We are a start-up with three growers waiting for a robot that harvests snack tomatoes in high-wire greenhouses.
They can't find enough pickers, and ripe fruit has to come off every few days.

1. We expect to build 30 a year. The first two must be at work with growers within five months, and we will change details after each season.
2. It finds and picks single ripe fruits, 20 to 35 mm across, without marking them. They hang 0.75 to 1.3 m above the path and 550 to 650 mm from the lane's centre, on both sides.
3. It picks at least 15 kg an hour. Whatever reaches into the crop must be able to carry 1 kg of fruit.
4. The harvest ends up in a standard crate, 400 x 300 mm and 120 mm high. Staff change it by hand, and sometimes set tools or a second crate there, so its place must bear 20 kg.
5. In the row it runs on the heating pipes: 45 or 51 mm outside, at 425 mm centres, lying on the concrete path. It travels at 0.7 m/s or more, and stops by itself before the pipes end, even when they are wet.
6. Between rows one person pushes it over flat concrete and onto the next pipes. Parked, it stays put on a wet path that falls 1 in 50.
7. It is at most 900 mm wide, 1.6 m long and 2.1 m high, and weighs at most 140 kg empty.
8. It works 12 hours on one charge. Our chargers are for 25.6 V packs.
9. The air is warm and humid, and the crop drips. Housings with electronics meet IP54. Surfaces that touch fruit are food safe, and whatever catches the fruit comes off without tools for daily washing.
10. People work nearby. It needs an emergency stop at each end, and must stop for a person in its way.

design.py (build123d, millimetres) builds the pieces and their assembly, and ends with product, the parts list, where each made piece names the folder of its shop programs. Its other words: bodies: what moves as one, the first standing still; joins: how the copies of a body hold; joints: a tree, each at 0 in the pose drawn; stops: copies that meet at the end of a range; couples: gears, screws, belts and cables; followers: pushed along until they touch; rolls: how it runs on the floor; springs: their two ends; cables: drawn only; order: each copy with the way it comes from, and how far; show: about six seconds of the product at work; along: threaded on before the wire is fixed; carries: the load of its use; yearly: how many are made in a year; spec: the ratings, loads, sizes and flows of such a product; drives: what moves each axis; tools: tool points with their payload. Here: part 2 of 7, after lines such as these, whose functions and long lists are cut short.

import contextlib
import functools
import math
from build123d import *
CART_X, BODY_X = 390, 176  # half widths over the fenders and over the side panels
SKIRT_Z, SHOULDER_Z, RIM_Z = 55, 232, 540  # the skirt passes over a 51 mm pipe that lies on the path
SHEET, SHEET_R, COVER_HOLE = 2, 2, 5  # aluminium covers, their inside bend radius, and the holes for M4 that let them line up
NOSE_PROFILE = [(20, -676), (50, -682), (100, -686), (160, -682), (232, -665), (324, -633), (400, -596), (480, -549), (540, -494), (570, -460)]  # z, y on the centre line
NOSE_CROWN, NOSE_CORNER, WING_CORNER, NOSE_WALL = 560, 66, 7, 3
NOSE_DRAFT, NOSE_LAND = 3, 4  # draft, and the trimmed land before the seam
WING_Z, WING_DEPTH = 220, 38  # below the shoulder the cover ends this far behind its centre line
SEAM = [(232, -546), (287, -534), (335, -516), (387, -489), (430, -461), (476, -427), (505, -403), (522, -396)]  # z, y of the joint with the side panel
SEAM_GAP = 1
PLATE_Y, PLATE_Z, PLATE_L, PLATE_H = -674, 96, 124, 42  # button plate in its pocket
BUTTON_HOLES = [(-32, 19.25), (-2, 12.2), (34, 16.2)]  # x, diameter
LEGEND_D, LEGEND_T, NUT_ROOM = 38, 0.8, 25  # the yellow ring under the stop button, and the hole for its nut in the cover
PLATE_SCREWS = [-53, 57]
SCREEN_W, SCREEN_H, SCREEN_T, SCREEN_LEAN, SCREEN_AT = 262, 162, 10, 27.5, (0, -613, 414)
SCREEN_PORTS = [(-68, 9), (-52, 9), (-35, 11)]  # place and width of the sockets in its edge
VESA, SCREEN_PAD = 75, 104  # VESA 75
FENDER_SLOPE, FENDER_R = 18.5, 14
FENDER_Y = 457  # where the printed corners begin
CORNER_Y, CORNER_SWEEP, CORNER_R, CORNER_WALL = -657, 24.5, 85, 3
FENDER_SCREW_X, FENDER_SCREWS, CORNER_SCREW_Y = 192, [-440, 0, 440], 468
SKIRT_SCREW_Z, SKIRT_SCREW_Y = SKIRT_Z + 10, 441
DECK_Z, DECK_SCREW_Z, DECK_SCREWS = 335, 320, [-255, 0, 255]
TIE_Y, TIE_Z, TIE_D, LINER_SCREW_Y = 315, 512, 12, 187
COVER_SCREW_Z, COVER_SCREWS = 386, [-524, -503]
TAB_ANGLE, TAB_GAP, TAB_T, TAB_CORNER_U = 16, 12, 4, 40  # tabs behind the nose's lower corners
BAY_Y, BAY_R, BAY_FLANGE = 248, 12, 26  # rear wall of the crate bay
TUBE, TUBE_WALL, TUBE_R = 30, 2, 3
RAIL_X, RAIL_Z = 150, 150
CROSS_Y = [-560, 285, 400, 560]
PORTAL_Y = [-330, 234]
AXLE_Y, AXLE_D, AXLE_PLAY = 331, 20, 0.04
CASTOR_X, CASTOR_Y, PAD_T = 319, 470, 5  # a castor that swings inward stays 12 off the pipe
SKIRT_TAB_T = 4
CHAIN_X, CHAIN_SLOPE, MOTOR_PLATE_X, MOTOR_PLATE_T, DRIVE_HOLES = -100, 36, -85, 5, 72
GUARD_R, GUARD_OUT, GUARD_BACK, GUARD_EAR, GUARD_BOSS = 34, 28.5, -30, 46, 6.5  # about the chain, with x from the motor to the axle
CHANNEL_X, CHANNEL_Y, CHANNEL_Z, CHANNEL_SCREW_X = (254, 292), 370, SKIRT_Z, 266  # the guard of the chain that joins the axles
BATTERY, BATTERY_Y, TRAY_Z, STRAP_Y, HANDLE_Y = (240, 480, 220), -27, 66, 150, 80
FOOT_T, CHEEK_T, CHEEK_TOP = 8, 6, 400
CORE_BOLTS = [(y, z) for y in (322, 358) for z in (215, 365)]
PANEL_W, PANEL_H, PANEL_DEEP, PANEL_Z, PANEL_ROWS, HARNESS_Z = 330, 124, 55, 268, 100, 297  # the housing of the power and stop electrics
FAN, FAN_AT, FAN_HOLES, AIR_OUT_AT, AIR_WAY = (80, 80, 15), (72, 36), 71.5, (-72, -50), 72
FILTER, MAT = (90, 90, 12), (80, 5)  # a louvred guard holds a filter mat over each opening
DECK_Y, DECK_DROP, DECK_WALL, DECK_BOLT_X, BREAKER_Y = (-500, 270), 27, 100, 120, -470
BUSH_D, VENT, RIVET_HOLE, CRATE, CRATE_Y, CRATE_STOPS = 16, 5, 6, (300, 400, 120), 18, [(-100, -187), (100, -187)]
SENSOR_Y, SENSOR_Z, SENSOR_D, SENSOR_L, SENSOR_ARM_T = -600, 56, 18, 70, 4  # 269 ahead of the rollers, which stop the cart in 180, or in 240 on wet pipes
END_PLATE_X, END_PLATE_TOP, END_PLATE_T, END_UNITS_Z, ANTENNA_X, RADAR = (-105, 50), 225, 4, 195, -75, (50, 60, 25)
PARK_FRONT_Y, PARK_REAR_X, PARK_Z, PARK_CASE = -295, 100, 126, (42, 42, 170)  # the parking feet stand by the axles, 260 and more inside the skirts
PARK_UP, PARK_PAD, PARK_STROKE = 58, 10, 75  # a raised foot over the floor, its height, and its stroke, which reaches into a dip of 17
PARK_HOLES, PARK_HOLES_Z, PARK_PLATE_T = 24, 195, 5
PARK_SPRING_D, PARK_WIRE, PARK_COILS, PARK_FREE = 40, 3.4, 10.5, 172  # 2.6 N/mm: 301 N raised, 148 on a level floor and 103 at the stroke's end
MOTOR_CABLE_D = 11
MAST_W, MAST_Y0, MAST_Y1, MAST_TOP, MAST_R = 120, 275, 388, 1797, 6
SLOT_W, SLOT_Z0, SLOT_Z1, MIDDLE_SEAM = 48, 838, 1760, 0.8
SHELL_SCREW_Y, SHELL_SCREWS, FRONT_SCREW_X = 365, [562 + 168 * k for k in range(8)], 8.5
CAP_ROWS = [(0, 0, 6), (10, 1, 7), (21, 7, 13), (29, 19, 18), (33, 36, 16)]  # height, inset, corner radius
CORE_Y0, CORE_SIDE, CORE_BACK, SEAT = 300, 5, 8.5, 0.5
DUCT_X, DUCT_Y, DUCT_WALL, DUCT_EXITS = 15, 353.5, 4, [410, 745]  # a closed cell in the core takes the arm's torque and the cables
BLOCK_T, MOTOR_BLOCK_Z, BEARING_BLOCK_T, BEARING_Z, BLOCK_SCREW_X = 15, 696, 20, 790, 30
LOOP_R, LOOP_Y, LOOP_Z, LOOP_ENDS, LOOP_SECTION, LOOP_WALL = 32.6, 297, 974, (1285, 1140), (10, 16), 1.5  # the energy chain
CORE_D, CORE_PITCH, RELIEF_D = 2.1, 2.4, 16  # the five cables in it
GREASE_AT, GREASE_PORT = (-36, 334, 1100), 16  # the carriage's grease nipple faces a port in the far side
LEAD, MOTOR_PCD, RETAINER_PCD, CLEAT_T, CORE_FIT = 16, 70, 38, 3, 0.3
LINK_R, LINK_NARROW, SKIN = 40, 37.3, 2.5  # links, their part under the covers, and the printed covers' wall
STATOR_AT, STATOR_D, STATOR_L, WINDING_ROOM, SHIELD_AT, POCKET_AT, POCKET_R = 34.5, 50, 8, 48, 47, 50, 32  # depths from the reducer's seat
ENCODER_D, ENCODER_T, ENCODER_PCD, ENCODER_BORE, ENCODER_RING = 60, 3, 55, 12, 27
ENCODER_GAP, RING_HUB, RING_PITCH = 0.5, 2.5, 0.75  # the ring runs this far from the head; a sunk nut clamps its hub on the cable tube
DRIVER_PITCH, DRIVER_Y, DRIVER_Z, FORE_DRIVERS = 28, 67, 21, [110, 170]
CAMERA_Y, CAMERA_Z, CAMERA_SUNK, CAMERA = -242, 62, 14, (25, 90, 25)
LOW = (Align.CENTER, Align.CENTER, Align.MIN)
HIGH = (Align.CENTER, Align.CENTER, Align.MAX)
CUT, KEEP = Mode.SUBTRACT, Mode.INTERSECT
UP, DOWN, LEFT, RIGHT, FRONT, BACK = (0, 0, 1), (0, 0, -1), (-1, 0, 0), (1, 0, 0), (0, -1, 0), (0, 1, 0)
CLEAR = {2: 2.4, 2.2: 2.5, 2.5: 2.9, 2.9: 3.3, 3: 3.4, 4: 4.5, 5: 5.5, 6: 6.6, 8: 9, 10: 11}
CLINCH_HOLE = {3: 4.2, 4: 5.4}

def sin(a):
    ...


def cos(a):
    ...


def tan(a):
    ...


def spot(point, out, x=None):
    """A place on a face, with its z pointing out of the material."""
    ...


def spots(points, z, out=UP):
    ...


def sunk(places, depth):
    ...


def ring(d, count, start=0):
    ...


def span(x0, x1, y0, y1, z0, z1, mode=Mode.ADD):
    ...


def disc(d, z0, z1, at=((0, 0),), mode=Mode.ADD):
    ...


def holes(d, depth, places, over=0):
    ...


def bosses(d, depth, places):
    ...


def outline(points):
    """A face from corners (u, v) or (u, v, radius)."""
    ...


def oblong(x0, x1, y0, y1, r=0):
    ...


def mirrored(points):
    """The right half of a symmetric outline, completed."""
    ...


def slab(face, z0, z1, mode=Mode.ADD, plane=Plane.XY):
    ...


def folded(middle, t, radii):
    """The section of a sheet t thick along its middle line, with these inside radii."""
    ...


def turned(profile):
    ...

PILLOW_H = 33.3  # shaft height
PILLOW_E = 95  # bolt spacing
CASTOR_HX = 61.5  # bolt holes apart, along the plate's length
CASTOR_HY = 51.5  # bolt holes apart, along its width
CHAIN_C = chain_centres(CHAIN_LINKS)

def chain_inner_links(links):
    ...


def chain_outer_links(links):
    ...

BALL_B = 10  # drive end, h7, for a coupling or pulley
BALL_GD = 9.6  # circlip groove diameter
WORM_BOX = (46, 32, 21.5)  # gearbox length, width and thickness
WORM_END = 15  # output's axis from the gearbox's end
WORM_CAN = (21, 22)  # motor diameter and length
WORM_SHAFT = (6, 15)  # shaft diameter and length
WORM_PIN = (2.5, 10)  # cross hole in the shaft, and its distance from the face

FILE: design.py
WORM_HOLES = [(x, y) for x in (-9, 24) for y in (-9, 9)]  # M3 in the back


def make_worm_motor():
    length, width, thick = WORM_BOX
    with BuildPart() as motor:
        slab(oblong(-WORM_END, length - WORM_END, -width / 2, width / 2, 4), -thick, 0)
        bosses(*WORM_CAN, [spot((length - WORM_END + WORM_CAN[1], 0, -thick / 2), RIGHT)])
        disc(WORM_SHAFT[0] + 0.1, -12, 0, mode=CUT)
        disc(3, -thick, 6 - thick, WORM_HOLES, CUT)
    return motor.part


def make_worm_shaft():
    with BuildPart() as shaft:
        disc(WORM_SHAFT[0], -11.9, WORM_SHAFT[1])
        chamfer(shaft.edges().group_by(Axis.Z)[-1], 0.5)
        holes(WORM_PIN[0], WORM_SHAFT[0], [spot((0, 0, WORM_PIN[1]), RIGHT)], WORM_SHAFT[0])
    return shaft.part


RIVET_D = 4  # thread
RIVET_BODY = 5.9  # body diameter
RIVET_HEAD = 9  # head diameter
RIVET_HT = 1  # head thickness
RIVET_L = 11  # whole length before setting
RIVET_TL = 4.5  # threaded length, at the far end
RIVET_NECK = 4.7  # bore of the thin-walled neck


def make_rivet_nut():
    with BuildPart() as nut:
        Cylinder(RIVET_HEAD / 2, RIVET_HT, align=(Align.CENTER, Align.CENTER, Align.MIN))
        Cylinder(RIVET_BODY / 2, RIVET_L - RIVET_HT, align=(Align.CENTER, Align.CENTER, Align.MAX))
        chamfer(nut.faces().sort_by(Axis.Z)[0].edges(), 0.4)
        with Locations((0, 0, (RIVET_HT - RIVET_L) / 2 - 0.3)):
            with PolarLocations(RIVET_BODY / 2, 24):  # straight knurl
                Box(0.3, 0.06 * RIVET_BODY, RIVET_L - RIVET_HT - 0.6, mode=Mode.SUBTRACT)
        Cylinder(RIVET_D / 2, 3 * RIVET_L, mode=Mode.SUBTRACT)
        with Locations((0, 0, RIVET_HT - RIVET_L + RIVET_TL)):  # the neck that folds
            Cylinder(RIVET_NECK / 2, RIVET_L, align=(Align.CENTER, Align.CENTER, Align.MIN), mode=Mode.SUBTRACT)
    return nut.part


ENTRY_HOLE, ENTRY_BORE, ENTRY_LIPS, ENTRY_LIP_T, ENTRY_SKIN = 25, 19, 29, 2, 2
PIERCED = {  # the cables through each membrane entry: x, y, diameter
    "Motor entry": [(0, 0, MOTOR_CABLE_D)],
    "Power entry": [(*at, d) for at, d in zip(ring(10, 4, 45), (5, 5, 4, 4))],
    "Signal entry": [(*at, 4) for at in ring(10, 4, 45)],
    "Harness entry": [(*at, d) for at, d in zip(ring(11.5, 7), (3, 3, 4, 3, 3, 4, 4))],
    "Screen entry": [(5, 0, 5), (-5, 0, 3)],
    "Tail entry": [(-3.5, 0, 4), (3.5, 0, 4)],
    "Mast entry": [*[(CORE_PITCH * (2 - k), 0, CORE_D) for k in range(5)], (-1.7, 4.5, 3), (1.7, 4.5, 3), (2, -4, 3)],
}


def membrane_entry(cables):
    """A grommet in a 2 mm wall. Its skin is pierced for each cable, and seals and grips it."""
    r, lips, bore, low = ENTRY_HOLE / 2, ENTRY_LIPS / 2, ENTRY_BORE / 2, -SHEET - ENTRY_LIP_T
    with BuildPart() as entry:
        turned([(0, ENTRY_LIP_T), (lips, ENTRY_LIP_T, 0.8), (lips, 0), (r, 0), (r, -SHEET), (r + 0.7, -SHEET), (r - 0.5, low), (bore, low), (bore, ENTRY_LIP_T - ENTRY_SKIN), (0, ENTRY_LIP_T - ENTRY_SKIN)])
        for x, y, d in cables:
            disc(d, low, ENTRY_LIP_T, [(x, y)], CUT)
    return entry.part


# ==== Standard parts
HEADS = {  # across, high and key, by thread
    "Cap": {2: (3.8, 2, 1.5), 2.5: (4.5, 2.5, 2), 3: (5.5, 3, 2.5), 4: (7, 4, 3), 5: (8.5, 5, 4), 6: (10, 6, 5), 8: (13, 8, 6), 10: (16, 10, 8)},
    "Button": {3: (5.7, 1.65, 2), 4: (7.6, 2.2, 2.5), 5: (9.5, 2.75, 3), 6: (10.5, 3.3, 4), 8: (14, 4.4, 5)},
    "Countersunk": {3: (6.72, 0, 2), 4: (8.96, 0, 2.5), 6: (13.44, 0, 4)},
    "Tapping": {2.2: (4.2, 1.8, 1.5), 2.9: (5.5, 2.4, 2)},
    "Set": {3: (3, 0, 1.5), 4: (4, 0, 2), 5: (5, 0, 2.5), 6: (6, 0, 3)},
}
STANDARDS = {"Cap": "ISO4762 M", "Button": "ISO7380 M", "Countersunk": "ISO10642 M", "Tapping": "TAPPING ", "Set": "ISO4026 M"}


def hexagon(af, z0, z1, mode=Mode.ADD):
    slab(outline(ring(af / cos(30), 6)), z0, z1, mode)


def screw(kind, d, length):
    (across_head, high, key), r = HEADS[kind][d], d / 2
    rim = across_head / 2
    head = {"Cap": [(r, 0), (rim, 0), (rim, 0.9 * high), (rim - 0.1 * high, high)], "Countersunk": [(r, r - rim), (rim, 0)], "Set": [(r, 0)],
            "Button": [(r, 0), (rim, 0), (rim, 0.25 * high), (0.75 * rim, 0.72 * high), (0.45 * rim, high)], "Tapping": [(r, 0), (rim, 0), (rim, 0.55 * high), (0.6 * rim, high)]}[kind]
    with BuildPart() as part:
        turned([(0, -length), (0.8 * r, -length), (r, 0.2 * r - length), *head, (0, high)])
        hexagon(key, high - 0.4 * d, high, CUT)
    return part.part


def sleeve(bore, outside, length):
    with BuildPart() as part:
        disc(outside, 0, length)
        disc(bore, 0, length, mode=CUT)
    return part.part


def strip(w, length, t):
    with BuildPart() as part:
        Box(w, length, t, align=LOW)
    return part.part


def nut(d, af, high, collar=0):
    with BuildPart() as part:
        hexagon(af, 0, high)
        turned_to = [(d / 2, 0), (af / 2, 0), (0.58 * af, 0.06 * af), (0.58 * af, high - 0.06 * af), (af / 2, high), (d / 2, high)]
        revolve(Plane.XZ * outline(turned_to), Axis.Z, mode=KEEP)
        if collar:
            turned([(d / 2, high), (0.47 * af, high), (0.4 * af, high + collar), (d / 2, high + collar)])
    return part.part


def clinch_nut(d, outside, high):
    with BuildPart() as part:
        turned([(d / 2, -0.9), (CLINCH_HOLE[d] / 2, -0.9), (CLINCH_HOLE[d] / 2, 0), (outside / 2, 0), (outside / 2, high), (d / 2, high)])
    return part.part


def make_insert():
    with BuildPart() as part:
        turned([(2, 0), (2, -6), (2.5, -6), (2.5, 0)])
    return part.part


def key(w, length):
    """A parallel key along x, standing on z = 0."""
    with BuildPart() as part:
        with BuildSketch():
            SlotOverall(length, w)
        extrude(amount=w)
    return part.part


def pin(d, length):
    with BuildPart() as part:
        turned([(0, 0), (0.4 * d, 0), (d / 2, 0.1 * d), (d / 2, length - 0.1 * d), (0.4 * d, length), (0, length)])
    return part.part


SPRING_PIN_WALL, SPRING_PIN_SLOT = 0.5, 0.3  # ISO 8752, as it sits in its hole


def spring_pin(d, length):
    r, wall = d / 2, SPRING_PIN_WALL
    with BuildPart() as part:
        turned([(r - wall, 0), (r - wall / 2, 0), (r, wall), (r, length - wall), (r - wall / 2, length), (r - wall, length)])
        span(-SPRING_PIN_SLOT / 2, SPRING_PIN_SLOT / 2, -d, 0, 0, length, CUT)
    return part.part


COLLAR_D, COLLAR_L = 22, 12
COLLAR_GRUB = spot((COLLAR_D / 2, 0, COLLAR_L / 2), RIGHT)


def make_tie_collar():
    with BuildPart() as collar:
        turned([(TIE_D / 2, 0), (COLLAR_D / 2, 0, 1), (COLLAR_D / 2, COLLAR_L, 1), (TIE_D / 2, COLLAR_L)])
        holes(6, COLLAR_D / 2, [COLLAR_GRUB])
    return collar.part


def make_circlip():
    with BuildPart() as part:
        disc(13.4, 0, 1, [(0.4, 0)])
        disc(4, 0, 1, [(-6, -2.4), (-6, 2.4)])
        disc(BALL_GD, 0, 1, mode=CUT)
        span(-9, 0, -0.5, 0.5, 0, 1, CUT)
    return part.part


SHOULDER_THREAD = {6: (5, 9.5), 8: (6, 11)}  # ISO 7379, by the shoulder's diameter: the thread and its length
SHOULDER_HEAD = {6: (10, 4.5, 3, 2.5), 8: (13, 5.5, 4, 3.3)}  # diameter, height, socket and its depth


def shoulder_screw(d, length):
    (m, b), (head, k, key, deep), r = SHOULDER_THREAD[d], SHOULDER_HEAD[d], d / 2 - 0.01
    with BuildPart() as part:
        turned([(0, -b), (m / 2, -b), (m / 2, 0), (r, 0), (r, length), (head / 2, length), (head / 2, length + k), (0, length + k)])
        hexagon(key, length + k - deep, length + k, CUT)
    return part.part


def wall_grommet(hole, wall, lip):
    r, a = hole / 2, hole / 2 - 2
    with BuildPart() as part:
        turned([(a, -2.5), (r - 0.5, -2.5), (r + lip, -0.4), (r + lip, 0), (r, 0), (r, wall), (r + lip, wall), (r + lip, wall + 2, 1), (a, wall + 2, 1)])
    return part.part


def make_cable_bush():
    """It grips five cores, and their weight draws its collar onto z = 0."""
    with BuildPart() as bush:
        turned([(0, -10), (RELIEF_D / 2, -10), (RELIEF_D / 2, 0), (RELIEF_D / 2 + 2, 0), (RELIEF_D / 2 + 2, 2), (0, 2)])
        disc(CORE_D, -10, 2, [(0, k * CORE_PITCH) for k in range(-2, 3)], CUT)
    return bush.part


def make_port_plug():
    r = GREASE_PORT / 2
    with BuildPart() as plug:
        turned([(0, 1.5), (r + 2, 1.5, 1), (r + 2, 0), (r, 0), (r, -SHEET), (r + 0.7, -SHEET), (r - 0.5, -SHEET - 2), (0, -SHEET - 2)])
    return plug.part


DISTRIBUTOR, DISTRIBUTOR_SCREWS = (16, 34, 12), [(2, -11), (2, 11)]


def make_distributor():
    with BuildPart() as block:
        case(DISTRIBUTOR, 1)
        bosses(6.5, 8, [spot((-DISTRIBUTOR[0] / 2 - 8, 0, DISTRIBUTOR[2] / 2), LEFT)])  # the nipple
        disc(CLEAR[4], 0, DISTRIBUTOR[2], DISTRIBUTOR_SCREWS, CUT)
    return block.part


def loop_section(inset):
    a, b = (size / 2 - inset for size in LOOP_SECTION)
    return oblong(-a, a, -b, b)


def loop_links(length):
    """A straight stretch of the energy chain that hangs from z = 0."""
    slab(loop_section(0.5), -length, 0)
    for z in range(0, length, 18):
        slab(loop_section(0), max(-z - 17, -length), -z)
    slab(loop_section(LOOP_WALL), -length, 0, CUT)


RUN_SCREWS, LOOP_END_SCREWS, LOOP_BRACKET_T = [(0, 13), (0, 21)], [(13, -8), (23, -8)], 3


def make_loop_run():
    with BuildPart() as run:
        span(-5, 5, 0, 26, -LOOP_BRACKET_T, 0)
        loop_links(MAST_TOP - BLOCK_T - LOOP_ENDS[0])
        disc(CLEAR[3], -LOOP_BRACKET_T, 0, RUN_SCREWS, CUT)
    return run.part


def make_loop_bend():
    with BuildPart() as bend:
        for inset, start, angle, mode in [(0.5, 0, 180, Mode.ADD), *[(0, start + 1, 28, Mode.ADD) for start in range(0, 180, 30)], (LOOP_WALL, 0, 180, CUT)]:
            revolve(Rot(0, start, 0) * Pos(LOOP_R, 0) * loop_section(inset), Axis.Y, angle, mode=mode)
    return bend.part


def make_loop_end():
    x = LOOP_R - NUT_X
    with BuildPart() as end:
        span(x - LOOP_BRACKET_T, x, 6, 28, -16, 0)
        loop_links(NUT_Z + NUT_H - LOOP_ENDS[1])
        holes(CLEAR[3], LOOP_BRACKET_T, on_side(LOOP_END_SCREWS, x))
    return end.part


def buffer(d, high, thread, stud, tapped):
    with BuildPart() as part:
        disc(d, 0, high)
        disc(thread, -stud, 0)
        if tapped:
            disc(thread, high - tapped, high, mode=CUT)
    return part.part


# ==== Other bought units
def barrel(d, length):
    """A round sensor with its face on z = 0."""
    with BuildPart() as part:
        disc(d, -length, 0)
        disc(0.75 * d, -0.3, 0, mode=CUT)
    return part.part


def case(size, r, threads=(), d=4, deep=6):
    """An electronic unit that stands on z = 0, with tapped holes underneath."""
    slab(oblong(-size[0] / 2, size[0] / 2, -size[1] / 2, size[1] / 2, r), 0, size[2])
    if threads:
        disc(d, 0, deep, threads, CUT)


def grid(w, h):
    return [(x, y) for x in (-w / 2, w / 2) for y in (-h / 2, h / 2)]


def finned(size, threads):
    with BuildPart() as part:
        case(size, 3, threads)
        with Locations((0, 0, size[2])):
            with GridLocations(10, 0, int(size[0] // 10) - 1, 1):
                Box(6, size[1], size[2] / 5, align=HIGH, mode=CUT)
        for x in (-15, 15):  # sockets
            span(x - 7, x + 7, -size[1] / 2, 5 - size[1] / 2, 8, 16, CUT)
            span(x - 7, x + 7, size[1] / 2, size[1] / 2 - 5, 8, 16, CUT)
    return part.part


def footed(size, round_body=False, terminals=True):
    """A unit on a foot with two holes along y, and two terminals on its front."""
    w, h, deep = size
    with BuildPart() as part:
        case((w, h + 24, FOOTED_T), 3)
        if round_body:
            disc(w, 0, deep)
        else:
            case(size, 2)
        disc(CLEAR[4], 0, FOOTED_T, [(0, -h / 2 - 6), (0, h / 2 + 6)], CUT)
        if terminals:
            disc(9, deep, deep + 4, [(0, -h / 4), (0, h / 4)])
    return part.part


FOOTED_T, PARK_ROD, PARK_PISTON, PARK_GLAND, PARK_SPIGOT = 3, 20, 8, 6, 4
PARK_SPRING_L, PARK_SEAT = PARK_Z - PARK_UP - PARK_PAD, PARK_SPRING_D - 2 * PARK_WIRE - 0.6
PARK_SCREWS = [(x, PARK_HOLES_Z - PARK_Z + z) for x, z in grid(PARK_HOLES, PARK_HOLES)]


def make_foot_actuator():
    with BuildPart() as actuator:
        case(PARK_CASE, 2)
        disc(PARK_SEAT, -PARK_SPIGOT, 0)  # centres the spring
        holes(5, 9, [spot((x, PARK_CASE[1] / 2, z), BACK) for x, z in PARK_SCREWS])
        disc(PARK_ROD + 0.1, -PARK_SPIGOT, PARK_GLAND, mode=CUT)
        disc(PARK_ROD + 6.1, PARK_GLAND, PARK_GLAND + PARK_STROKE + PARK_PISTON, mode=CUT)
    return actuator.part


def make_foot_rod():
    end = PARK_SPIGOT - PARK_SPRING_L
    with BuildPart() as rod:
        disc(PARK_ROD, end, PARK_GLAND + PARK_STROKE)
        disc(PARK_ROD + 6, PARK_GLAND + PARK_STROKE, PARK_GLAND + PARK_STROKE + PARK_PISTON)
        disc(10, end, end + 20, mode=CUT)
    return rod.part


def make_parking_foot():
    """The spring sits on z = 0."""
    r = PARK_CASE[0] / 2
    with BuildPart() as foot:
        turned([(0, -PARK_PAD), (r, -PARK_PAD, 2), (r, 0), (PARK_SEAT / 2, 0), (PARK_SEAT / 2, PARK_SPIGOT, 1), (5, PARK_SPIGOT), (5, PARK_SPIGOT + 15), (0, PARK_SPIGOT + 15)])
    return foot.part


def pillar(length):
    with BuildPart() as part:
        hexagon(7, 0, length)
        holes(4, 10, [spot((0, 0, length), UP), spot((0, 0, 0), DOWN)])
    return part.part


def make_filter_guard():
    """Its louvres fall outward, toward -y."""
    with BuildPart() as guard:
        case(FILTER, 5, grid(FAN_HOLES, FAN_HOLES), CLEAR[4], FILTER[2])
        disc(MAT[0], 0, MAT[1], mode=CUT)
        with BuildPart(mode=CUT):
            disc(AIR_WAY, MAT[1], FILTER[2])
            for y in range(-33, 40, 6):
                slab(outline([(y + 3, MAT[1]), (y + 4.2, MAT[1]), (y - 2.8, FILTER[2]), (y - 4, FILTER[2])]), -AIR_WAY, AIR_WAY, CUT, Plane.YZ)
    return guard.part


def make_filter_mat():
    with BuildPart() as mat:
        disc(MAT[0], 0, MAT[1])
    return mat.part


def make_antenna():
    with BuildPart() as antenna:
        turned([(0, -14), (6, -14), (6, 0), (24, 0), (22, 22, 8), (0, 22)])
    return antenna.part


def make_fan():
    with BuildPart() as fan:
        case(FAN, 4, grid(FAN_HOLES, FAN_HOLES), deep=FAN[2])
        disc(FAN[0] - 4, 0, FAN[2], mode=CUT)
        disc(32, 0, FAN[2])
        with Locations((0, 0, FAN[2] / 2)):
            with PolarLocations(27, 7):
                Box(24, 1, 14, rotation=(45, 0, 0))
    return fan.part


TRAVEL_SIDE, TRAVEL_L, TRAVEL_SHAFT, LIFT_SIDE, LIFT_L = 90, 200, (15, 42), 60, 125


def make_travel_motor():
    half = TRAVEL_SIDE / 2
    with BuildPart() as motor:
        slab(oblong(-half, half, -half, half, 6), -62, 0)  # gearhead
        slab(oblong(-half, half, -half, half, 20), -150, -62)
        disc(80, -TRAVEL_L, -150)  # brake and encoder
        span(-12, 12, 0, half + 12, -140, -110)  # socket
        disc(40, 0, 3)
        disc(TRAVEL_SHAFT[0] + 0.1, -20, 3, mode=CUT)
        disc(6, -12, 0, grid(DRIVE_HOLES, DRIVE_HOLES), CUT)
    return motor.part


MOTOR_KEY = spot((TRAVEL_SHAFT[0] / 2 - 3, 0, 30), RIGHT, UP)


def make_travel_shaft():
    with BuildPart() as shaft:
        disc(TRAVEL_SHAFT[0], -19.9, TRAVEL_SHAFT[1])
        add(MOTOR_KEY * key(5, 20), mode=CUT)
    return shaft.part


def make_lift_motor():
    a, b = LIFT_SIDE / 2, LIFT_SIDE / 2 - 18
    with BuildPart() as motor:
        slab(oblong(-a, a, -a, a, 3), -8, 0)
        slab(outline(mirrored([(b, -a), (a, -b), (a, b), (b, a)])), -LIFT_L, -8)
        span(-10, 10, 0, a + 12, -115, -90)  # socket
        disc(49.98, 0, 3)
        disc(14.1, -20, 3, mode=CUT)
        disc(CLEAR[5], -8, 0, ring(MOTOR_PCD, 4, 45), CUT)
    return motor.part


def make_lift_shaft():
    with BuildPart() as shaft:
        disc(14, -19.9, 30)
    return shaft.part


COUPLING_SCREWS = [spot((11.5, -4, z), FRONT) for z in (7, 33)]


def make_coupling():
    with BuildPart() as coupling:
        turned([(7, 0), (16, 0), (16, 15), (12, 15), (12, 25), (16, 25), (16, 40), (BALL_B / 2, 40), (BALL_B / 2, 20), (7, 20)])
        disc(32, 18, 22)
        for z in (0, 25):  # slits of the clamping hubs
            span(0, 16, -0.5, 0.5, z, z + 15, CUT)
        holes(3, 18, COUPLING_SCREWS)
        holes(CLEAR[3], 4, COUPLING_SCREWS)
        holes(6, 0, COUPLING_SCREWS, 12)
    return coupling.part


def make_stator():
    with BuildPart() as stator:
        r = STATOR_D / 2 - 0.02
        turned([(17.3, 0), (18.8, 0), (18.8, 4, 1.5), (23.4, 4, 1.5), (23.4, 0), (r, 0), (r, -STATOR_L), (23.4, -STATOR_L), (23.4, -STATOR_L - 4, 1.5), (18.8, -STATOR_L - 4, 1.5), (18.8, -STATOR_L), (17.3, -STATOR_L)])
    return stator.part


MOTOR_LEADS, LEADS_WAY, ENCODER_PLUG = (-10, -18.5), 11, (13, -18)


def encoder_disc(d, t):
    """What the encoder's head and the shield under it share."""
    disc(d, 0, t)
    disc(ENCODER_RING + 2 * ENCODER_GAP, 0, t, mode=CUT)
    disc(CLEAR[2.5], 0, t, ring(ENCODER_PCD, 3, -30), CUT)
    disc(LEADS_WAY, 0, t, [MOTOR_LEADS], CUT)


def make_encoder_head():
    with BuildPart() as head:
        encoder_disc(ENCODER_D - 0.06, ENCODER_T)  # its rim centres it
        span(ENCODER_PLUG[0] - 4, ENCODER_PLUG[0] + 4, ENCODER_PLUG[1] - 3, ENCODER_PLUG[1] + 3, ENCODER_T, ENCODER_T + 4)
    return head.part


def make_encoder_ring():
    bore, rim, recess = ENCODER_BORE / 2 + 0.02, ENCODER_RING / 2, ENCODER_RING / 2 - 3
    with BuildPart() as part:
        turned([(bore, -RING_HUB), (rim, -RING_HUB), (rim, ENCODER_T), (recess, ENCODER_T), (recess, 0), (bore, 0)])
    return part.part


DRIVER = (40, 35, 14)


def make_joint_driver():
    with BuildPart() as driver:
        case(DRIVER, 5, [(-DRIVER_PITCH / 2, 0), (DRIVER_PITCH / 2, 0)], 3, 6)
        for y in (-13, 13):  # keyed sockets
            span(-14, 14, y - 2, y + 2, DRIVER[2] - 2, DRIVER[2], CUT)
    return driver.part


def make_depth_camera():
    with BuildPart() as camera:
        case(CAMERA, 6, CAMERA_SCREWS, 3, 4)
        disc(7, CAMERA[2] - 0.6, CAMERA[2], [(0, y) for y in (-32, -17, 4, 33)], CUT)  # colour, left, projector, right
    return camera.part


def make_screen():
    with BuildPart() as screen:
        case((SCREEN_W, SCREEN_H, SCREEN_T), 5, grid(VESA, VESA))  # VESA 75
        span(5 - SCREEN_W / 2, SCREEN_W / 2 - 5, 17 - SCREEN_H / 2, SCREEN_H / 2 - 5, SCREEN_T - 0.6, SCREEN_T, CUT)
        for y, w in SCREEN_PORTS:
            slab(oblong(y - w / 2, y + w / 2, 3, 6.4, 1.5), SCREEN_W / 2 - 7, SCREEN_W / 2, CUT, Plane.YZ)
    return screen.part


def panel_unit(d, deep, proud):
    """A button, key switch or socket that goes through a round hole; its bezel lies on z = 0."""
    r = d / 2
    with BuildPart() as part:
        turned([(0, -deep), (r - 1, -deep), (r - 1, -12), (r, -12), (r, 0), (r + 1.5, 0), (r + 1.5, 1), (r - 1, 2), (0.72 * r, 2), (0.72 * r, proud), (0, proud)])
    return part.part


def make_angle_gland():
    with BuildPart() as gland:
        disc(12, -8, 0)
        disc(15, 0, 16)
        bosses(13, 12, [spot((0, 12, 8.5), BACK)])
        disc(9, -8, 13.5, mode=CUT)
        holes(8, 12, [spot((0, 12, 8.5), BACK)])
    return gland.part


def make_bin_socket():
    with BuildPart() as socket:
        turned([(0, -12), (4, -12), (4, 0), (6, 0), (6, 3), (3, 3), (3, 9), (0, 9)])
    return socket.part


BIN_PLUG_LEAD = (0, 18, 12)


def make_bin_plug():
    with BuildPart() as plug:
        disc(10, 3, 17)
        bosses(8, BIN_PLUG_LEAD[1], [spot(BIN_PLUG_LEAD, BACK)])
        disc(6, 3, 9, mode=CUT)
    return plug.part


def make_thumb_screw():
    with BuildPart() as part:
        turned([(0, -8), (1.6, -8), (2, -7.6), (2, 0), (4, 0), (4, 6), (8, 6, 0.5), (8, 9.5, 0.5), (0, 9.5)])
    return part.part


POSTS = [(-70, 30 - BATTERY[1] / 2), (70, 30 - BATTERY[1] / 2)]


def chain(links):
    return Part(Compound([*chain_inner_links(links).solids(), *chain_outer_links(links).solids()]).wrapped)

def make_battery():
    with BuildPart() as battery:
        Box(*BATTERY, align=LOW)
        fillet(battery.edges(), 6)
        span(-95, 95, -BATTERY[1] / 2, 55 - BATTERY[1] / 2, BATTERY[2] - 20, BATTERY[2], CUT)
        disc(18, BATTERY[2] - 20, BATTERY[2] - 10, POSTS)
        for y in (-HANDLE_Y, HANDLE_Y):  # sunk handles
            slab(oblong(-55, 55, y - 35, y + 35, 10), BATTERY[2] - 40, BATTERY[2], CUT)
            slab(oblong(y - 10, y + 10, BATTERY[2] - 14, BATTERY[2] - 1, 5), -56, 56, plane=Plane.YZ)
    return battery.part


BREAKER_SCREWS, BOOT_T = [(-26, 0), (26, 0)], 1.5


def make_breaker():
    with BuildPart() as breaker:
        span(-32, 32, -10, 10, -42, 0)
        span(-15, 15, -7, 7, 0, 7)  # rocker
        disc(3, -6, 0, BREAKER_SCREWS, CUT)
    return breaker.part


def make_breaker_boot():
    with BuildPart() as boot:
        case((64, 26, BOOT_T), 4, BREAKER_SCREWS, CLEAR[3])
        case((36, 20, 7), 3)
        slab(oblong(-17, 17, -9, 9, 2), 0, 6, CUT)
    return boot.part


def make_crate():
    w, l, h = CRATE
    with BuildPart() as crate:
        slab(oblong(6 - w / 2, w / 2 - 6, 6 - l / 2, l / 2 - 6, 10), 0, h)
        slab(oblong(-w / 2, w / 2, -l / 2, l / 2, 14), h - 14, h)
        slab(oblong(9 - w / 2, w / 2 - 9, 9 - l / 2, l / 2 - 9, 7), 3, h, CUT)
        slab(oblong(-50, 50, h - 48, h - 20, 13), -l / 2, l / 2, CUT, Plane.XZ)  # grips
    return crate.part


# ==== Covers of the cart
def along(rows, z):
    """y and dy/dz at height z on the smooth curve through rows of (z, y)."""
    curve, lo, hi = Edge.make_spline([(0, y, h) for h, y in rows]), 0, 1
    for _ in range(32):
        mid = (lo + hi) / 2
        lo, hi = (mid, hi) if curve.position_at(mid).Z < z else (lo, mid)
    return curve.position_at(lo).Y, curve.tangent_at(lo).Y / curve.tangent_at(lo).Z


def seam_y(z):
    return along(NOSE_PROFILE, z)[0] + WING_DEPTH if z <= WING_Z else along(SEAM, z)[0]


def nose_plan(z, level, inset, back):
    """The end cover's outline of height level, laid at z: a crown, two corners, and sides that reach BODY_X at the seam."""
    front, slope = along(NOSE_PROFILE, z)
    corner = WING_CORNER if level <= WING_Z else NOSE_CORNER
    reach = BODY_X * cos(NOSE_DRAFT) + (front + NOSE_CROWN - seam_y(level) + NOSE_LAND) * sin(NOSE_DRAFT)
    a, b = math.degrees(math.asin((reach - corner) / (NOSE_CROWN - corner))) - NOSE_DRAFT, 90 - NOSE_DRAFT
    centre = Vector(0, front + inset * (math.hypot(1, slope) - 1) + NOSE_CROWN, z)
    way, flip = lambda t: Vector(sin(t), -cos(t)), lambda v: Vector(-v.X, v.Y, v.Z)
    arc = [centre + way(a) * (NOSE_CROWN - corner) + way(t) * (corner - inset) for t in (a, (a + b) / 2, b)]
    end = arc[2] + Vector(tan(NOSE_DRAFT), 1) * (back - arc[2].Y)
    return Wire([Edge.make_three_point_arc(flip(arc[0]), centre + way(0) * (NOSE_CROWN - inset), arc[0]), Edge.make_three_point_arc(*arc),
                 Edge.make_line(arc[2], end), Edge.make_line(end, flip(end)), Edge.make_line(flip(end), flip(arc[2])), Edge.make_three_point_arc(*map(flip, arc[::-1]))])


SCREEN = spot(SCREEN_AT, (0, -cos(SCREEN_LEAN), sin(SCREEN_LEAN)), RIGHT)
PLATE = spot((0, PLATE_Y, PLATE_Z), FRONT, RIGHT)
SCREEN_SCREWS = [SCREEN * Pos(x, y, -SCREEN_T) for x in (-VESA / 2, VESA / 2) for y in (-VESA / 2, VESA / 2)]
TAB_OUT = Vector(sin(TAB_ANGLE), -cos(TAB_ANGLE))
NOSE_FOOT = spot(Vector(0, along(NOSE_PROFILE, PLATE_Z)[0] + NOSE_CROWN, PLATE_Z) + TAB_OUT * NOSE_CROWN, TAB_OUT, (cos(TAB_ANGLE), sin(TAB_ANGLE), 0))
CORNER_FOOT, CORNER_BOSS = NOSE_FOOT * Pos(TAB_CORNER_U, 0, -NOSE_WALL - 2), TAB_GAP - 2
NOSE_SIDE = [spot((BODY_X + 0.1 - (seam_y(COVER_SCREW_Z) - NOSE_LAND - y) * tan(NOSE_DRAFT), y, COVER_SCREW_Z), (cos(NOSE_DRAFT), -sin(NOSE_DRAFT), 0)) for y in COVER_SCREWS]


def across(place):
    """The same place on the cart's other side."""
    plane = Plane(place)
    flip = lambda v: Vector(-v.X, v.Y, v.Z)
    return spot(flip(plane.origin), flip(plane.z_dir), -flip(plane.x_dir))


def both(places):
    return [*places, *map(across, places)]


@functools.cache
def nose_body(inset):
    """The end cover's outside, or with inset its inside, with the pad for the screen and the pocket for the buttons."""
    back, drop = SEAM[-1][1] + 30 + inset, inset / 2.1
    z0, z1, bottom, top = WING_Z - drop, SHOULDER_Z - drop, SKIRT_Z - 15 - inset, RIM_Z + 15 + inset
    wing, shoulder = nose_plan(z0, WING_Z, inset, back), nose_plan(z1, SHOULDER_Z, inset, back)
    low = [bottom + (z0 - bottom) * k / 5 for k in range(5)]
    high = [z1 + (top - z1) * k / 12 for k in range(1, 13)]
    with BuildPart() as body:
        add(Solid.make_loft([*[nose_plan(z, z, inset, back) for z in low], wing]))
        add(Solid.make_loft([wing, shoulder], True))
        add(Solid.make_loft([shoulder, *[nose_plan(z, z, inset, back) for z in high]]))
        half, deep = SCREEN_PAD / 2 - inset * tan(22.5), 30
        pad = Solid.make_loft([(Pos(0, 0, -d) * oblong(-half - d, half + d, -half - d, half + d, 10 + d - inset * tan(22.5))).outer_wire() for d in (0, deep)], True)
        add(SCREEN * Pos(0, 0, -SCREEN_T - inset) * pad.fillet(8 - inset, pad.edges().group_by(Axis.Z)[-1]))
        grow = 1 + inset * tan(32)
        add(Solid.make_loft([(PLATE * Pos(0, 0, d - inset) * oblong(-PLATE_L / 2 - g, PLATE_L / 2 + g, -PLATE_H / 2 - g, PLATE_H / 2 + g, PLATE_H / 2 + g - 1)).outer_wire()
                             for d, g in ((0, grow), (20, grow + 20 * tan(26)))], True), mode=CUT)
        fillet([e for e in body.edges(Select.LAST) if e.center().Y < PLATE_Y + inset - 1 and e.bounding_box().max.Y < PLATE_Y + inset - 1], 6 - inset)
    return body.part


def seam_outline(far):
    """Seen from the side: all that lies between the end cover's rear edge and y = far."""
    low, high = [(seam_y(z), z) for z in (SKIRT_Z, 100, 160, WING_Z)], [(y, z) for z, y in SEAM]
    with BuildSketch() as sketch:
        with BuildLine():
            Spline(*low)
            Line(low[-1], high[0])
            Spline(*high)
            Polyline(high[-1], (high[-1][0], RIM_Z + 45), (far, RIM_Z + 45), (far, 0), (low[0][0], 0), low[0])
        make_face()
    return sketch.face()


@functools.cache
def end_cover():
    with BuildPart() as cover:
        add(nose_body(0))
        add(nose_body(NOSE_WALL), mode=CUT)
        wing, shoulder = seam_y(WING_Z), seam_y(SHOULDER_Z)
        lip = outline([(wing - 4, WING_Z - 1), (shoulder + 1, SHOULDER_Z - 1), (shoulder + 1, SHOULDER_Z + NOSE_WALL + 0.3), (wing - 1.5, WING_Z + NOSE_WALL), (wing - 3.6, WING_Z + 1.1), (wing - 4.2, WING_Z)])
        for x in (BODY_X - 2.6, -BODY_X):
            slab(lip, x, x + 2.6, plane=Plane.YZ)  # what is left of the forming flange
        slab(seam_outline(-720), -BODY_X - 20, BODY_X + 20, KEEP, Plane.YZ)
        span(-BODY_X, BODY_X, -720, 0, SKIRT_Z, RIM_Z, KEEP)
        holes(COVER_HOLE, 5, both([NOSE_FOOT, *NOSE_SIDE]), 2)
        holes(CLEAR[3], 4, [PLATE * Pos(x, 0) for x in PLATE_SCREWS], 1)
        for x, d in [*BUTTON_HOLES[:2], (BUTTON_HOLES[2][0], NUT_ROOM)]:
            holes(d, 4, [PLATE * Pos(x, 0)], 1)
    return cover.part


SCREEN_CABLE = SCREEN * Pos(0, -30, -SCREEN_T)
VENTS = [SCREEN * Pos(x, y, -SCREEN_T) for x in range(-36, 37, 12) for y in range(-36, 37, 12)]


def make_nose_cover():
    with BuildPart() as cover:
        add(end_cover())
        holes(CLEAR[4], 4, SCREEN_SCREWS, 1)
        holes(20, 4, [SCREEN_CABLE], 1)
    return cover.part


def make_rear_cover():
    with BuildPart() as cover:
        add(end_cover())
        holes(8, 4, VENTS, 1)
    return cover.part


def make_button_plate():
    with BuildPart() as plate:
        with BuildSketch():
            SlotOverall(PLATE_L, PLATE_H)
        extrude(amount=SHEET)
        for x, d in BUTTON_HOLES:
            disc(d, 0, SHEET, [(x, 0)], CUT)
        disc(CLEAR[3], 0, SHEET, [(x, 0) for x in PLATE_SCREWS], CUT)
    return plate.part


def slope(x, below=0):
    """(x, z) on the fender's top, or so far under it."""
    return x, SHOULDER_Z - below / cos(FENDER_SLOPE) - (x - BODY_X) * tan(FENDER_SLOPE)


def on_fender(ys):
    x, z = slope(FENDER_SCREW_X)
    return [spot((x, y, z), (sin(FENDER_SLOPE), 0, cos(FENDER_SLOPE))) for y in ys]


def on_side(points, x=BODY_X):
    return [spot((x, y, z), RIGHT) for y, z in points]


PANEL_DECK = on_side([(y, DECK_SCREW_Z) for y in DECK_SCREWS])
PANEL_TIES = on_side([(-TIE_Y, TIE_Z), (TIE_Y, TIE_Z)])
PANEL_LINER = on_side([(-LINER_SCREW_Y, TIE_Z), (LINER_SCREW_Y, TIE_Z)])
PANEL_NUTS = on_fender([-CORNER_SCREW_Y, *FENDER_SCREWS, CORNER_SCREW_Y])
FENDER_SKIRT = on_side([(-SKIRT_SCREW_Y, SKIRT_SCREW_Z), (SKIRT_SCREW_Y, SKIRT_SCREW_Z)], CART_X)
CORNER_SKIRT = on_side([(-CORNER_SCREW_Y, SKIRT_SCREW_Z)], CART_X)
RIM_FLANGE, PANEL_FLANGE = 13, 28


def make_side_panel():
    x, edge = BODY_X - SHEET / 2, [(y + SEAM_GAP, z) for z, y in [(SHOULDER_Z + 6, SEAM[0][1]), *SEAM[1:]]]
    with BuildSketch() as side:
        with BuildLine():
            for s in (1, -1):
                Spline(*[(s * y, z) for y, z in edge])
            for (y, z), beyond in ((edge[0], WING_Z - 10), (edge[-1], RIM_Z + 5)):
                Polyline((y, z), (y, beyond), (-y, beyond), (-y, z))
        make_face()
    with BuildPart() as panel:
        section = folded([(BODY_X - RIM_FLANGE, RIM_Z - SHEET / 2), (x, RIM_Z - SHEET / 2), slope(x, 1.5 * SHEET), slope(BODY_X + PANEL_FLANGE, 1.5 * SHEET)], SHEET, [SHEET_R] * 2)
        slab(section, SEAM[0][1], -SEAM[0][1], plane=Plane.XZ)
        slab(side.face(), 0, CART_X, KEEP, Plane.YZ)
        holes(COVER_HOLE, SHEET, PANEL_DECK + PANEL_TIES)
        holes(CLEAR[3], SHEET, PANEL_LINER)
        holes(CLINCH_HOLE[4], 2 * SHEET + 1, PANEL_NUTS)
    return panel.part


def make_fender():
    with BuildPart() as fender:
        x = CART_X - SHEET / 2
        slab(folded([slope(BODY_X + 2, SHEET / 2), slope(x, SHEET / 2), (x, SKIRT_Z)], SHEET, [FENDER_R - SHEET]), -FENDER_Y, FENDER_Y, plane=Plane.XZ)
        holes(COVER_HOLE, SHEET + 1, on_fender(FENDER_SCREWS) + FENDER_SKIRT, 1)
    return fender.part


def corner_body(inset):
    """The fender's end: its front follows the nose, its top and skirt the fender."""
    rows = []
    for z in (SKIRT_Z - 10 - inset, 105, 170, SHOULDER_Z + 25):
        lean = along(NOSE_PROFILE, z)[0] - along(NOSE_PROFILE, PLATE_Z)[0]
        y = lambda x: CORNER_Y + lean + inset / cos(CORNER_SWEEP) + (x - BODY_X) * tan(CORNER_SWEEP)
        x0, x1, y1 = BODY_X - 30 - inset, CART_X - inset, -FENDER_Y + 30 + inset
        rows.append((Pos(0, 0, z) * outline([(x0, y(x0)), (x1, y(x1), CORNER_R - inset), (x1, y1), (x0, y1)])).outer_wire())
    with BuildPart() as body:
        add(Solid.make_loft(rows))
        x, z = slope(BODY_X, inset)
        split(bisect_by=Plane((x, 0, z), z_dir=(sin(FENDER_SLOPE), 0, cos(FENDER_SLOPE))), keep=Keep.BOTTOM)
        top = body.faces().sort_by(Axis((0, 0, 0), (sin(FENDER_SLOPE), 0, cos(FENDER_SLOPE))))[-1]
        fillet([e for e in top.edges() if e.center().X > BODY_X and e.center().Y < -FENDER_Y + 25], FENDER_R - inset)
    return body.part


@functools.cache
def make_left_corner():
    with BuildPart() as corner:
        add(corner_body(0))
        add(corner_body(CORNER_WALL), mode=CUT)
        span(BODY_X + 0.5, CART_X + 1, -700, -FENDER_Y - 0.6, SKIRT_Z, SHOULDER_Z + 1, KEEP)
        bosses(12, CORNER_BOSS, [CORNER_FOOT])
        holes(9, 0, [CORNER_FOOT], 5)
        flange = outline([(BODY_X, SHOULDER_Z + 1), (BODY_X + 2, SHOULDER_Z + 1), slope(BODY_X + 2, SHEET), slope(BODY_X + PANEL_FLANGE + 2, SHEET), slope(BODY_X + PANEL_FLANGE + 2, 9), slope(BODY_X, 9)])
        slab(flange, FENDER_Y, -SEAM[0][1], CUT, Plane.XZ)  # rebates for the panel's flange and the skirt tab
        span(CART_X - 6, CART_X - SHEET, -CASTOR_Y - 22, -FENDER_Y, SKIRT_Z, RAIL_Z - TUBE / 2 + 2, CUT)
        holes(COVER_HOLE, TAB_GAP + 1, [CORNER_FOOT, *CORNER_SKIRT, *on_fender([-CORNER_SCREW_Y])], 1)
    return corner.part


def make_right_corner():
    with BuildPart() as corner:
        add(mirror(make_left_corner(), Plane.YZ, mode=Mode.PRIVATE))
    return corner.part


COVER_BRACKET = spot((BODY_X - SHEET, seam_y(COVER_SCREW_Z), COVER_SCREW_Z), RIGHT, BACK)
BRACKET_INSERTS = [COVER_BRACKET.inverse() * place for place in sunk(NOSE_SIDE, NOSE_WALL + 0.2)]


def make_cover_bracket():
    with BuildPart() as bracket:
        slab(oblong(-22, 52, -14, 14, 4), -9, -4)
        slab(oblong(14, 52, -14, 14, 4), -9, 0)
        slab(oblong(-44, 0, -7, 7, 4), -9, -4)
        bosses(10, 7, BRACKET_INSERTS)
        holes(5, 10, BRACKET_INSERTS)
    return bracket.part


BAY_SCREWS = spots([(x, PORTAL_Y[1]) for x in (-DECK_BOLT_X, DECK_BOLT_X)], DECK_Z + 2 * SHEET)
CLEAT_SCREWS = spots([(x, MAST_Y1 + 18) for x in (-30, 30)], RIM_Z)
CRATE_SENSOR = spot((20, BAY_Y, DUCT_EXITS[0]), FRONT)


def deck_half(s):
    x, y = BODY_X - RIM_FLANGE - 1, BAY_Y + SHEET / 2
    with BuildPart() as deck:
        section = folded([(BAY_Y - BAY_FLANGE, DECK_Z + 1.5 * SHEET), (y, DECK_Z + 1.5 * SHEET), (y, RIM_Z - SHEET / 2), (-SEAM[-1][1] + 1, RIM_Z - SHEET / 2)], SHEET, [SHEET_R, BAY_R - SHEET])
        slab(section, -x, x, plane=Plane.YZ)
        tail = Rot(0, 0, 180) * Face(nose_plan(RIM_Z, RIM_Z, NOSE_WALL + 1.5, SEAM[-1][1] - 1))
        extrude(tail, SHEET, dir=DOWN)
        slab(oblong(-MAST_W / 2 + 1, MAST_W / 2 - 1, MAST_Y0 + 1, MAST_Y1 + 1, 2), RIM_Z - SHEET, RIM_Z, CUT)
        holes(COVER_HOLE, SHEET, BAY_SCREWS + CLEAT_SCREWS)
        holes(12.2, SHEET, [CRATE_SENSOR])
        span(s * MIDDLE_SEAM / 2, s * BODY_X, 0, -PLATE_Y, 0, RIM_Z, KEEP)
    return deck.part


def make_rear_deck():
    return deck_half(1)


def make_far_rear_deck():
    return deck_half(-1)


def make_bay_liner():
    with BuildPart() as liner:
        slab(oblong(-240, 240, DECK_Z + SHEET + 2 - TIE_Z, RIM_Z - 6 - TIE_Z, 5), 0, SHEET)
        disc(CLINCH_HOLE[3], 0, SHEET, [(-LINER_SCREW_Y, 0), (LINER_SCREW_Y, 0)], CUT)
    return liner.part


def rod(length):
    with BuildPart() as bar:
        turned([(0, 0), (TIE_D / 2 - 0.5, 0), (TIE_D / 2, 0.5), (TIE_D / 2, length - 0.5), (TIE_D / 2 - 0.5, length), (0, length)])
        holes(4, 12, [spot((0, 0, length), UP), spot((0, 0, 0), DOWN)])
    return bar.part


TIE_L, STAY_L = 2 * (BODY_X - SHEET), BODY_X - SHEET - (MAST_W / 2 - SHEET)


def make_tie_rod():
    return rod(TIE_L)


def make_mast_stay():
    return rod(STAY_L)


CLAMP_Z = [SHELL_SCREWS[0], MOTOR_BLOCK_Z + BLOCK_T / 2, MAST_TOP - BLOCK_T / 2]
SHELL_SIDES = both(on_side([(SHELL_SCREW_Y, z) for z in SHELL_SCREWS], MAST_W / 2))
SHELL_FRONT = [spot((x, MAST_Y0, z), FRONT) for z in CLAMP_Z for x in (-FRONT_SCREW_X, FRONT_SCREW_X)]
CAP_SCREWS = [(0, 295), (0, 345)]


GREASE_HOLE = spot((-MAST_W / 2, *GREASE_AT[1:]), LEFT)


def shell_half(s):
    """Each half comes off sideways, with the arm in place."""
    x, y = s * (MAST_W - SHEET) / 2, MAST_Y0 + SHEET / 2
    with BuildPart() as shell:
        slab(folded([(s * MIDDLE_SEAM / 2, y), (x, y), (x, MAST_Y1)], SHEET, [MAST_R - SHEET]), RIM_Z + 0.5, MAST_TOP)
        slab(oblong(-SLOT_W / 2, SLOT_W / 2, SLOT_Z0, SLOT_Z1, 2), -MAST_Y0 - SHEET, -MAST_Y0, CUT, Plane.XZ)
        holes(CLEAR[4], SHEET, SHELL_SIDES)
        holes(CLEAR[3], SHEET, SHELL_FRONT)
        holes(GREASE_PORT, SHEET, [GREASE_HOLE])
    return shell.part


def make_mast_shell():
    return shell_half(1)


def make_far_mast_shell():
    return shell_half(-1)


def make_mast_cap():
    def dome(wall):
        return Solid.make_loft([(Pos(0, 0, h - wall * h / CAP_ROWS[-1][0] * 1.2 - 0.5 * bool(wall and not h)) * oblong(-MAST_W / 2 + d + wall, MAST_W / 2 - d - wall, MAST_Y0 + d + wall, MAST_Y1 - d - wall, r - wall)).outer_wire() for h, d, r in CAP_ROWS])
    with BuildPart() as cap:
        add(dome(0))
        add(dome(SKIN), mode=CUT)
        disc(13, 0, CAP_ROWS[-1][0], CAP_SCREWS)
        add(dome(0), mode=KEEP)
        disc(CLEAR[4], 0, 6, CAP_SCREWS, CUT)
        disc(8.5, 6, 40, CAP_SCREWS, CUT)
    return cap.part


# ==== Chassis. Tubes lie along their x
TURN = Rot(0, 0, 180)
RAIL_TOP, RAIL_UNDER = RAIL_Z + TUBE / 2, RAIL_Z - TUBE / 2
AXLE_Z = RAIL_UNDER - PILLOW_H
TAB = NOSE_FOOT * Pos(0, 0, -NOSE_WALL - TAB_GAP - TAB_T)
RAIL_END = -TAB.position.Y - (RAIL_X - TAB.position.X) * tan(TAB_ANGLE)
BUSH_Y = [s * y for s in (-1, 1) for y in (STRAP_Y, AXLE_Y - PILLOW_E / 2, AXLE_Y + PILLOW_E / 2)]
CROSS_L, OUTRIGGER_L, POST_L, BEAM_L = 2 * RAIL_X - TUBE, 2 * (CART_X - SHEET - SKIRT_TAB_T), DECK_Z - RIVET_HT - TUBE - RAIL_TOP, 2 * RAIL_X + TUBE
DECK_BEAM_Z = DECK_Z - RIVET_HT - TUBE / 2
PANEL_SCREWS = grid(2 * RAIL_X, PANEL_ROWS)  # the lower ones go into the posts, the upper ones into the deck beam


def tube(length):
    a, b = TUBE / 2, TUBE / 2 - TUBE_WALL
    slab(oblong(-a, a, -a, a, TUBE_R), -length / 2, length / 2, plane=Plane.YZ)
    slab(oblong(-b, b, -b, b, TUBE_R - TUBE_WALL), -length / 2, length / 2, CUT, Plane.YZ)


def vented_tube(length, rivets=()):
    with BuildPart() as part:
        tube(length)
        disc(VENT, -TUBE / 2, 0, mode=CUT)
        for x in rivets:
            disc(RIVET_HOLE, 0, TUBE / 2, [(x, 0)], CUT)
    return part.part


def make_rail():
    with BuildPart() as rail:
        tube(2 * RAIL_END + TUBE)
        end = lambda y: (RAIL_END + y * tan(TAB_ANGLE), y)
        slab(outline(mirrored([end(-TUBE), end(TUBE)])), -TUBE, TUBE, KEEP)
        disc(BUSH_D + 0.25, -TUBE, TUBE, [(y, 0) for y in BUSH_Y], CUT)
        disc(VENT, -TUBE / 2, 0, mode=CUT)
    return rail.part


def make_cross_tube():
    return vented_tube(CROSS_L)


def make_outrigger():
    return vented_tube(OUTRIGGER_L, [CHANNEL_SCREW_X])


def make_post():
    with BuildPart() as post:
        tube(POST_L)
        disc(RIVET_HOLE, 0, TUBE / 2, [(PANEL_Z + PANEL_SCREWS[0][1] - RAIL_TOP - POST_L / 2, 0)], CUT)
    return post.part


def make_deck_beam():
    with BuildPart() as beam:
        tube(BEAM_L)
        disc(RIVET_HOLE, 0, TUBE / 2, [(-DECK_BOLT_X, 0), (DECK_BOLT_X, 0)], CUT)
        holes(RIVET_HOLE, TUBE / 2, [spot((x, -TUBE / 2, PANEL_Z + z - DECK_BEAM_Z), FRONT) for x, z in PANEL_SCREWS[1::2]])
    return beam.part


def make_weld_bush():
    with BuildPart() as bush:
        r = BUSH_D / 2
        turned([(5, 0), (r - 1, 0), (r, 1), (r, TUBE - 1), (r - 1, TUBE), (5, TUBE)])
    return bush.part


def plate(face, t, *drilled):
    """A flat piece on z = 0, with (diameter, places) for its holes."""
    with BuildPart() as part:
        slab(face, 0, t)
        for d, points in drilled:
            disc(d, 0, t, points, CUT)
    return part.part


def make_castor_pad():
    return plate(oblong(-42, 42, -37, 37, 6), PAD_T, (CLEAR[8], grid(CASTOR_HX, CASTOR_HY)))


def make_skirt_tab():
    return plate(oblong(SKIRT_SCREW_Y - 10 - CASTOR_Y, TUBE / 2 + 1, SKIRT_Z + 2 - RAIL_UNDER, 0, 2), SKIRT_TAB_T,
                 (4, [(y - CASTOR_Y, SKIRT_SCREW_Z - RAIL_UNDER) for y in (SKIRT_SCREW_Y, CORNER_SCREW_Y)]))


def make_cover_tab():
    return plate(oblong(-24, TAB_CORNER_U + 9, -14, RAIL_TOP - PLATE_Z, 2), TAB_T, (4, [(0, 0), (TAB_CORNER_U, 0)]))


def make_sensor_arm():
    return plate(oblong(-17, 17, -17, TUBE / 2 - 3 - CASTOR_Y - SENSOR_Y, 8), SENSOR_ARM_T, (SENSOR_D + 0.5, [(0, 0)]))


RADAR_SCREWS = [(s * (RADAR[1] / 2 + 6), END_UNITS_Z) for s in (-1, 1)]


def make_end_plate():
    return plate(oblong(*END_PLATE_X, RAIL_UNDER + TUBE_R, END_PLATE_TOP, 5), END_PLATE_T, (4, RADAR_SCREWS), (12.5, [(ANTENNA_X, END_UNITS_Z)]))


def make_foot_plate():
    return plate(oblong(-PARK_CASE[0] / 2, PARK_CASE[0] / 2, RAIL_UNDER + TUBE_R - PARK_Z, PARK_SCREWS[1][1] + 10, 4), PARK_PLATE_T, (CLEAR[5], PARK_SCREWS))


def make_foot_spring():
    """It sets the foot down whenever its actuator has no power."""
    return sleeve(PARK_SPRING_D - 2 * PARK_WIRE, PARK_SPRING_D, PARK_SPRING_L)


DRIVE_Y, DRIVE_Z = -AXLE_Y - CHAIN_C * cos(CHAIN_SLOPE), AXLE_Z + CHAIN_C * sin(CHAIN_SLOPE)
CHAIN = spot((CHAIN_X, DRIVE_Y, DRIVE_Z), LEFT, (0, -AXLE_Y - DRIVE_Y, AXLE_Z - DRIVE_Z))
MOTOR_PLATE = spot((MOTOR_PLATE_X, DRIVE_Y, DRIVE_Z), RIGHT, BACK)
GUARD_FACE, GUARD_END = CHAIN_X - MOTOR_PLATE_X, CHAIN_C - AXLE_D / 2 - 4
GUARD_SCREWS, END_SCREWS = [(x, GUARD_R + 3.5) for x in (75, 145)], [(GUARD_END - 7, s * (GUARD_R + 5.5)) for s in (1, -1)]
on_motor_plate = lambda points: [(*tuple((MOTOR_PLATE.inverse() * CHAIN * Pos(x, y)).position)[:2], *r) for x, y, *r in points]


def make_motor_plate():
    with BuildPart() as part:
        slab(outline([(CROSS_Y[0] + TUBE / 2 - DRIVE_Y, RAIL_UNDER - DRIVE_Z), (52, RAIL_UNDER - DRIVE_Z, 4), (52, 50, 8), (-52, 50, 8), (CROSS_Y[0] + TUBE / 2 - DRIVE_Y, RAIL_TOP - DRIVE_Z)]), 0, MOTOR_PLATE_T)
        back = [(40, GUARD_EAR), (GUARD_END, GUARD_EAR, 4), (GUARD_END, -GUARD_EAR, 4), (GUARD_END - 18, -GUARD_EAR, 4), (GUARD_END - 30, -GUARD_R, 4), (30, -GUARD_R)]
        slab(outline(on_motor_plate(back)), 0, MOTOR_PLATE_T)  # the back of the chain's case
        with BuildSketch():  # slots that set the chain's tension
            SlotCenterToCenter(6, 41)
            with GridLocations(DRIVE_HOLES, DRIVE_HOLES, 2, 2):
                SlotCenterToCenter(6, CLEAR[6])
        extrude(amount=MOTOR_PLATE_T, mode=CUT)
        disc(CLEAR[4], 0, MOTOR_PLATE_T, on_motor_plate(GUARD_SCREWS + END_SCREWS), CUT)
    return part.part


def chain_case(x0, x1):
    """A stretch of the case that shuts the chain in against the motor plate."""
    around = lambda r: oblong(GUARD_BACK - r, CHAIN_C + r, -r, r, r - 0.5)
    slab(around(GUARD_R), GUARD_FACE, GUARD_OUT)
    slab(around(GUARD_R - SKIN), GUARD_FACE, GUARD_OUT - SKIN, CUT)
    span(x0, x1, -GUARD_R, GUARD_R, GUARD_FACE, GUARD_OUT, KEEP)
    return around(GUARD_R)


def make_chain_guard():
    with BuildPart() as guard:
        chain_case(GUARD_BACK - GUARD_R, CHAIN_C - 0.3)
        disc(AXLE_D + 4, 0, GUARD_OUT, [(CHAIN_C, 0)], CUT)
        disc(10, GUARD_FACE, GUARD_FACE + GUARD_BOSS, GUARD_SCREWS)
        disc(5, GUARD_FACE, GUARD_FACE + GUARD_BOSS, GUARD_SCREWS, CUT)
    return guard.part


def make_guard_end():
    with BuildPart() as end:
        slab(chain_case(CHAIN_C, CHAIN_C + GUARD_R), GUARD_FACE - SKIN, GUARD_FACE)
        span(GUARD_END + 0.5, CHAIN_C + GUARD_R, -GUARD_R, GUARD_R, GUARD_FACE - SKIN, GUARD_OUT, KEEP)
        slab(oblong(0, CHAIN_C + AXLE_D / 2 + 2, -AXLE_D / 2 - 2, AXLE_D / 2 + 2, AXLE_D / 2 + 1), GUARD_FACE - SKIN, GUARD_OUT, CUT)
        for x, y in END_SCREWS:
            ear = [(x - 5, GUARD_R + 0.3, 3), (CHAIN_C, GUARD_R + 0.3), (CHAIN_C, GUARD_R - 2), (CHAIN_C + 9, GUARD_R - 2), (CHAIN_C + 9, GUARD_EAR - 1, 8), (x - 5, GUARD_EAR - 1, 3)]
            slab(outline([(u, math.copysign(v, y), *r) for u, v, *r in ear]), GUARD_FACE, GUARD_FACE + GUARD_BOSS)
        disc(5, GUARD_FACE, GUARD_FACE + GUARD_BOSS, END_SCREWS, CUT)
    return end.part


CHANNEL_TOP, CHANNEL_SCREWS = RAIL_UNDER + RIVET_HT + SHEET, [(CHANNEL_SCREW_X, y) for y in (-CASTOR_Y, CASTOR_Y)]


def make_axle_chain_guard():
    (inner, outer), t, end = CHANNEL_X, SHEET, CASTOR_Y + TUBE / 2
    with BuildPart() as guard:
        slab(folded([(inner, CHANNEL_TOP - t / 2), (outer - t / 2, CHANNEL_TOP - t / 2), (outer - t / 2, CHANNEL_Z + t / 2), (inner, CHANNEL_Z + t / 2)], t, [SHEET_R] * 2), -CHANNEL_Y, CHANNEL_Y, plane=Plane.XZ)
        slab(oblong(inner, 2 * CHANNEL_SCREW_X - inner, -end, end, 4), CHANNEL_TOP - t, CHANNEL_TOP)
        disc(COVER_HOLE, CHANNEL_TOP - t, CHANNEL_TOP, CHANNEL_SCREWS, CUT)
    return guard.part


FOOT_Y, CORE_Z = (CROSS_Y[1] - TUBE / 2, CROSS_Y[2] + TUBE / 2), RAIL_TOP + FOOT_T


def make_mast_foot():
    return plate(oblong(5 - CROSS_L / 2, CROSS_L / 2 - 5, *FOOT_Y, 6), FOOT_T, (30, [(0, 340)]))


def make_mast_cheek():
    return plate(outline([(FOOT_Y[0] + 2, CORE_Z), (MAST_Y1 + 16, CORE_Z), (MAST_Y1, CHEEK_TOP, 8), (CORE_Y0, CHEEK_TOP, 8)]), CHEEK_T, (CLEAR[8], CORE_BOLTS))
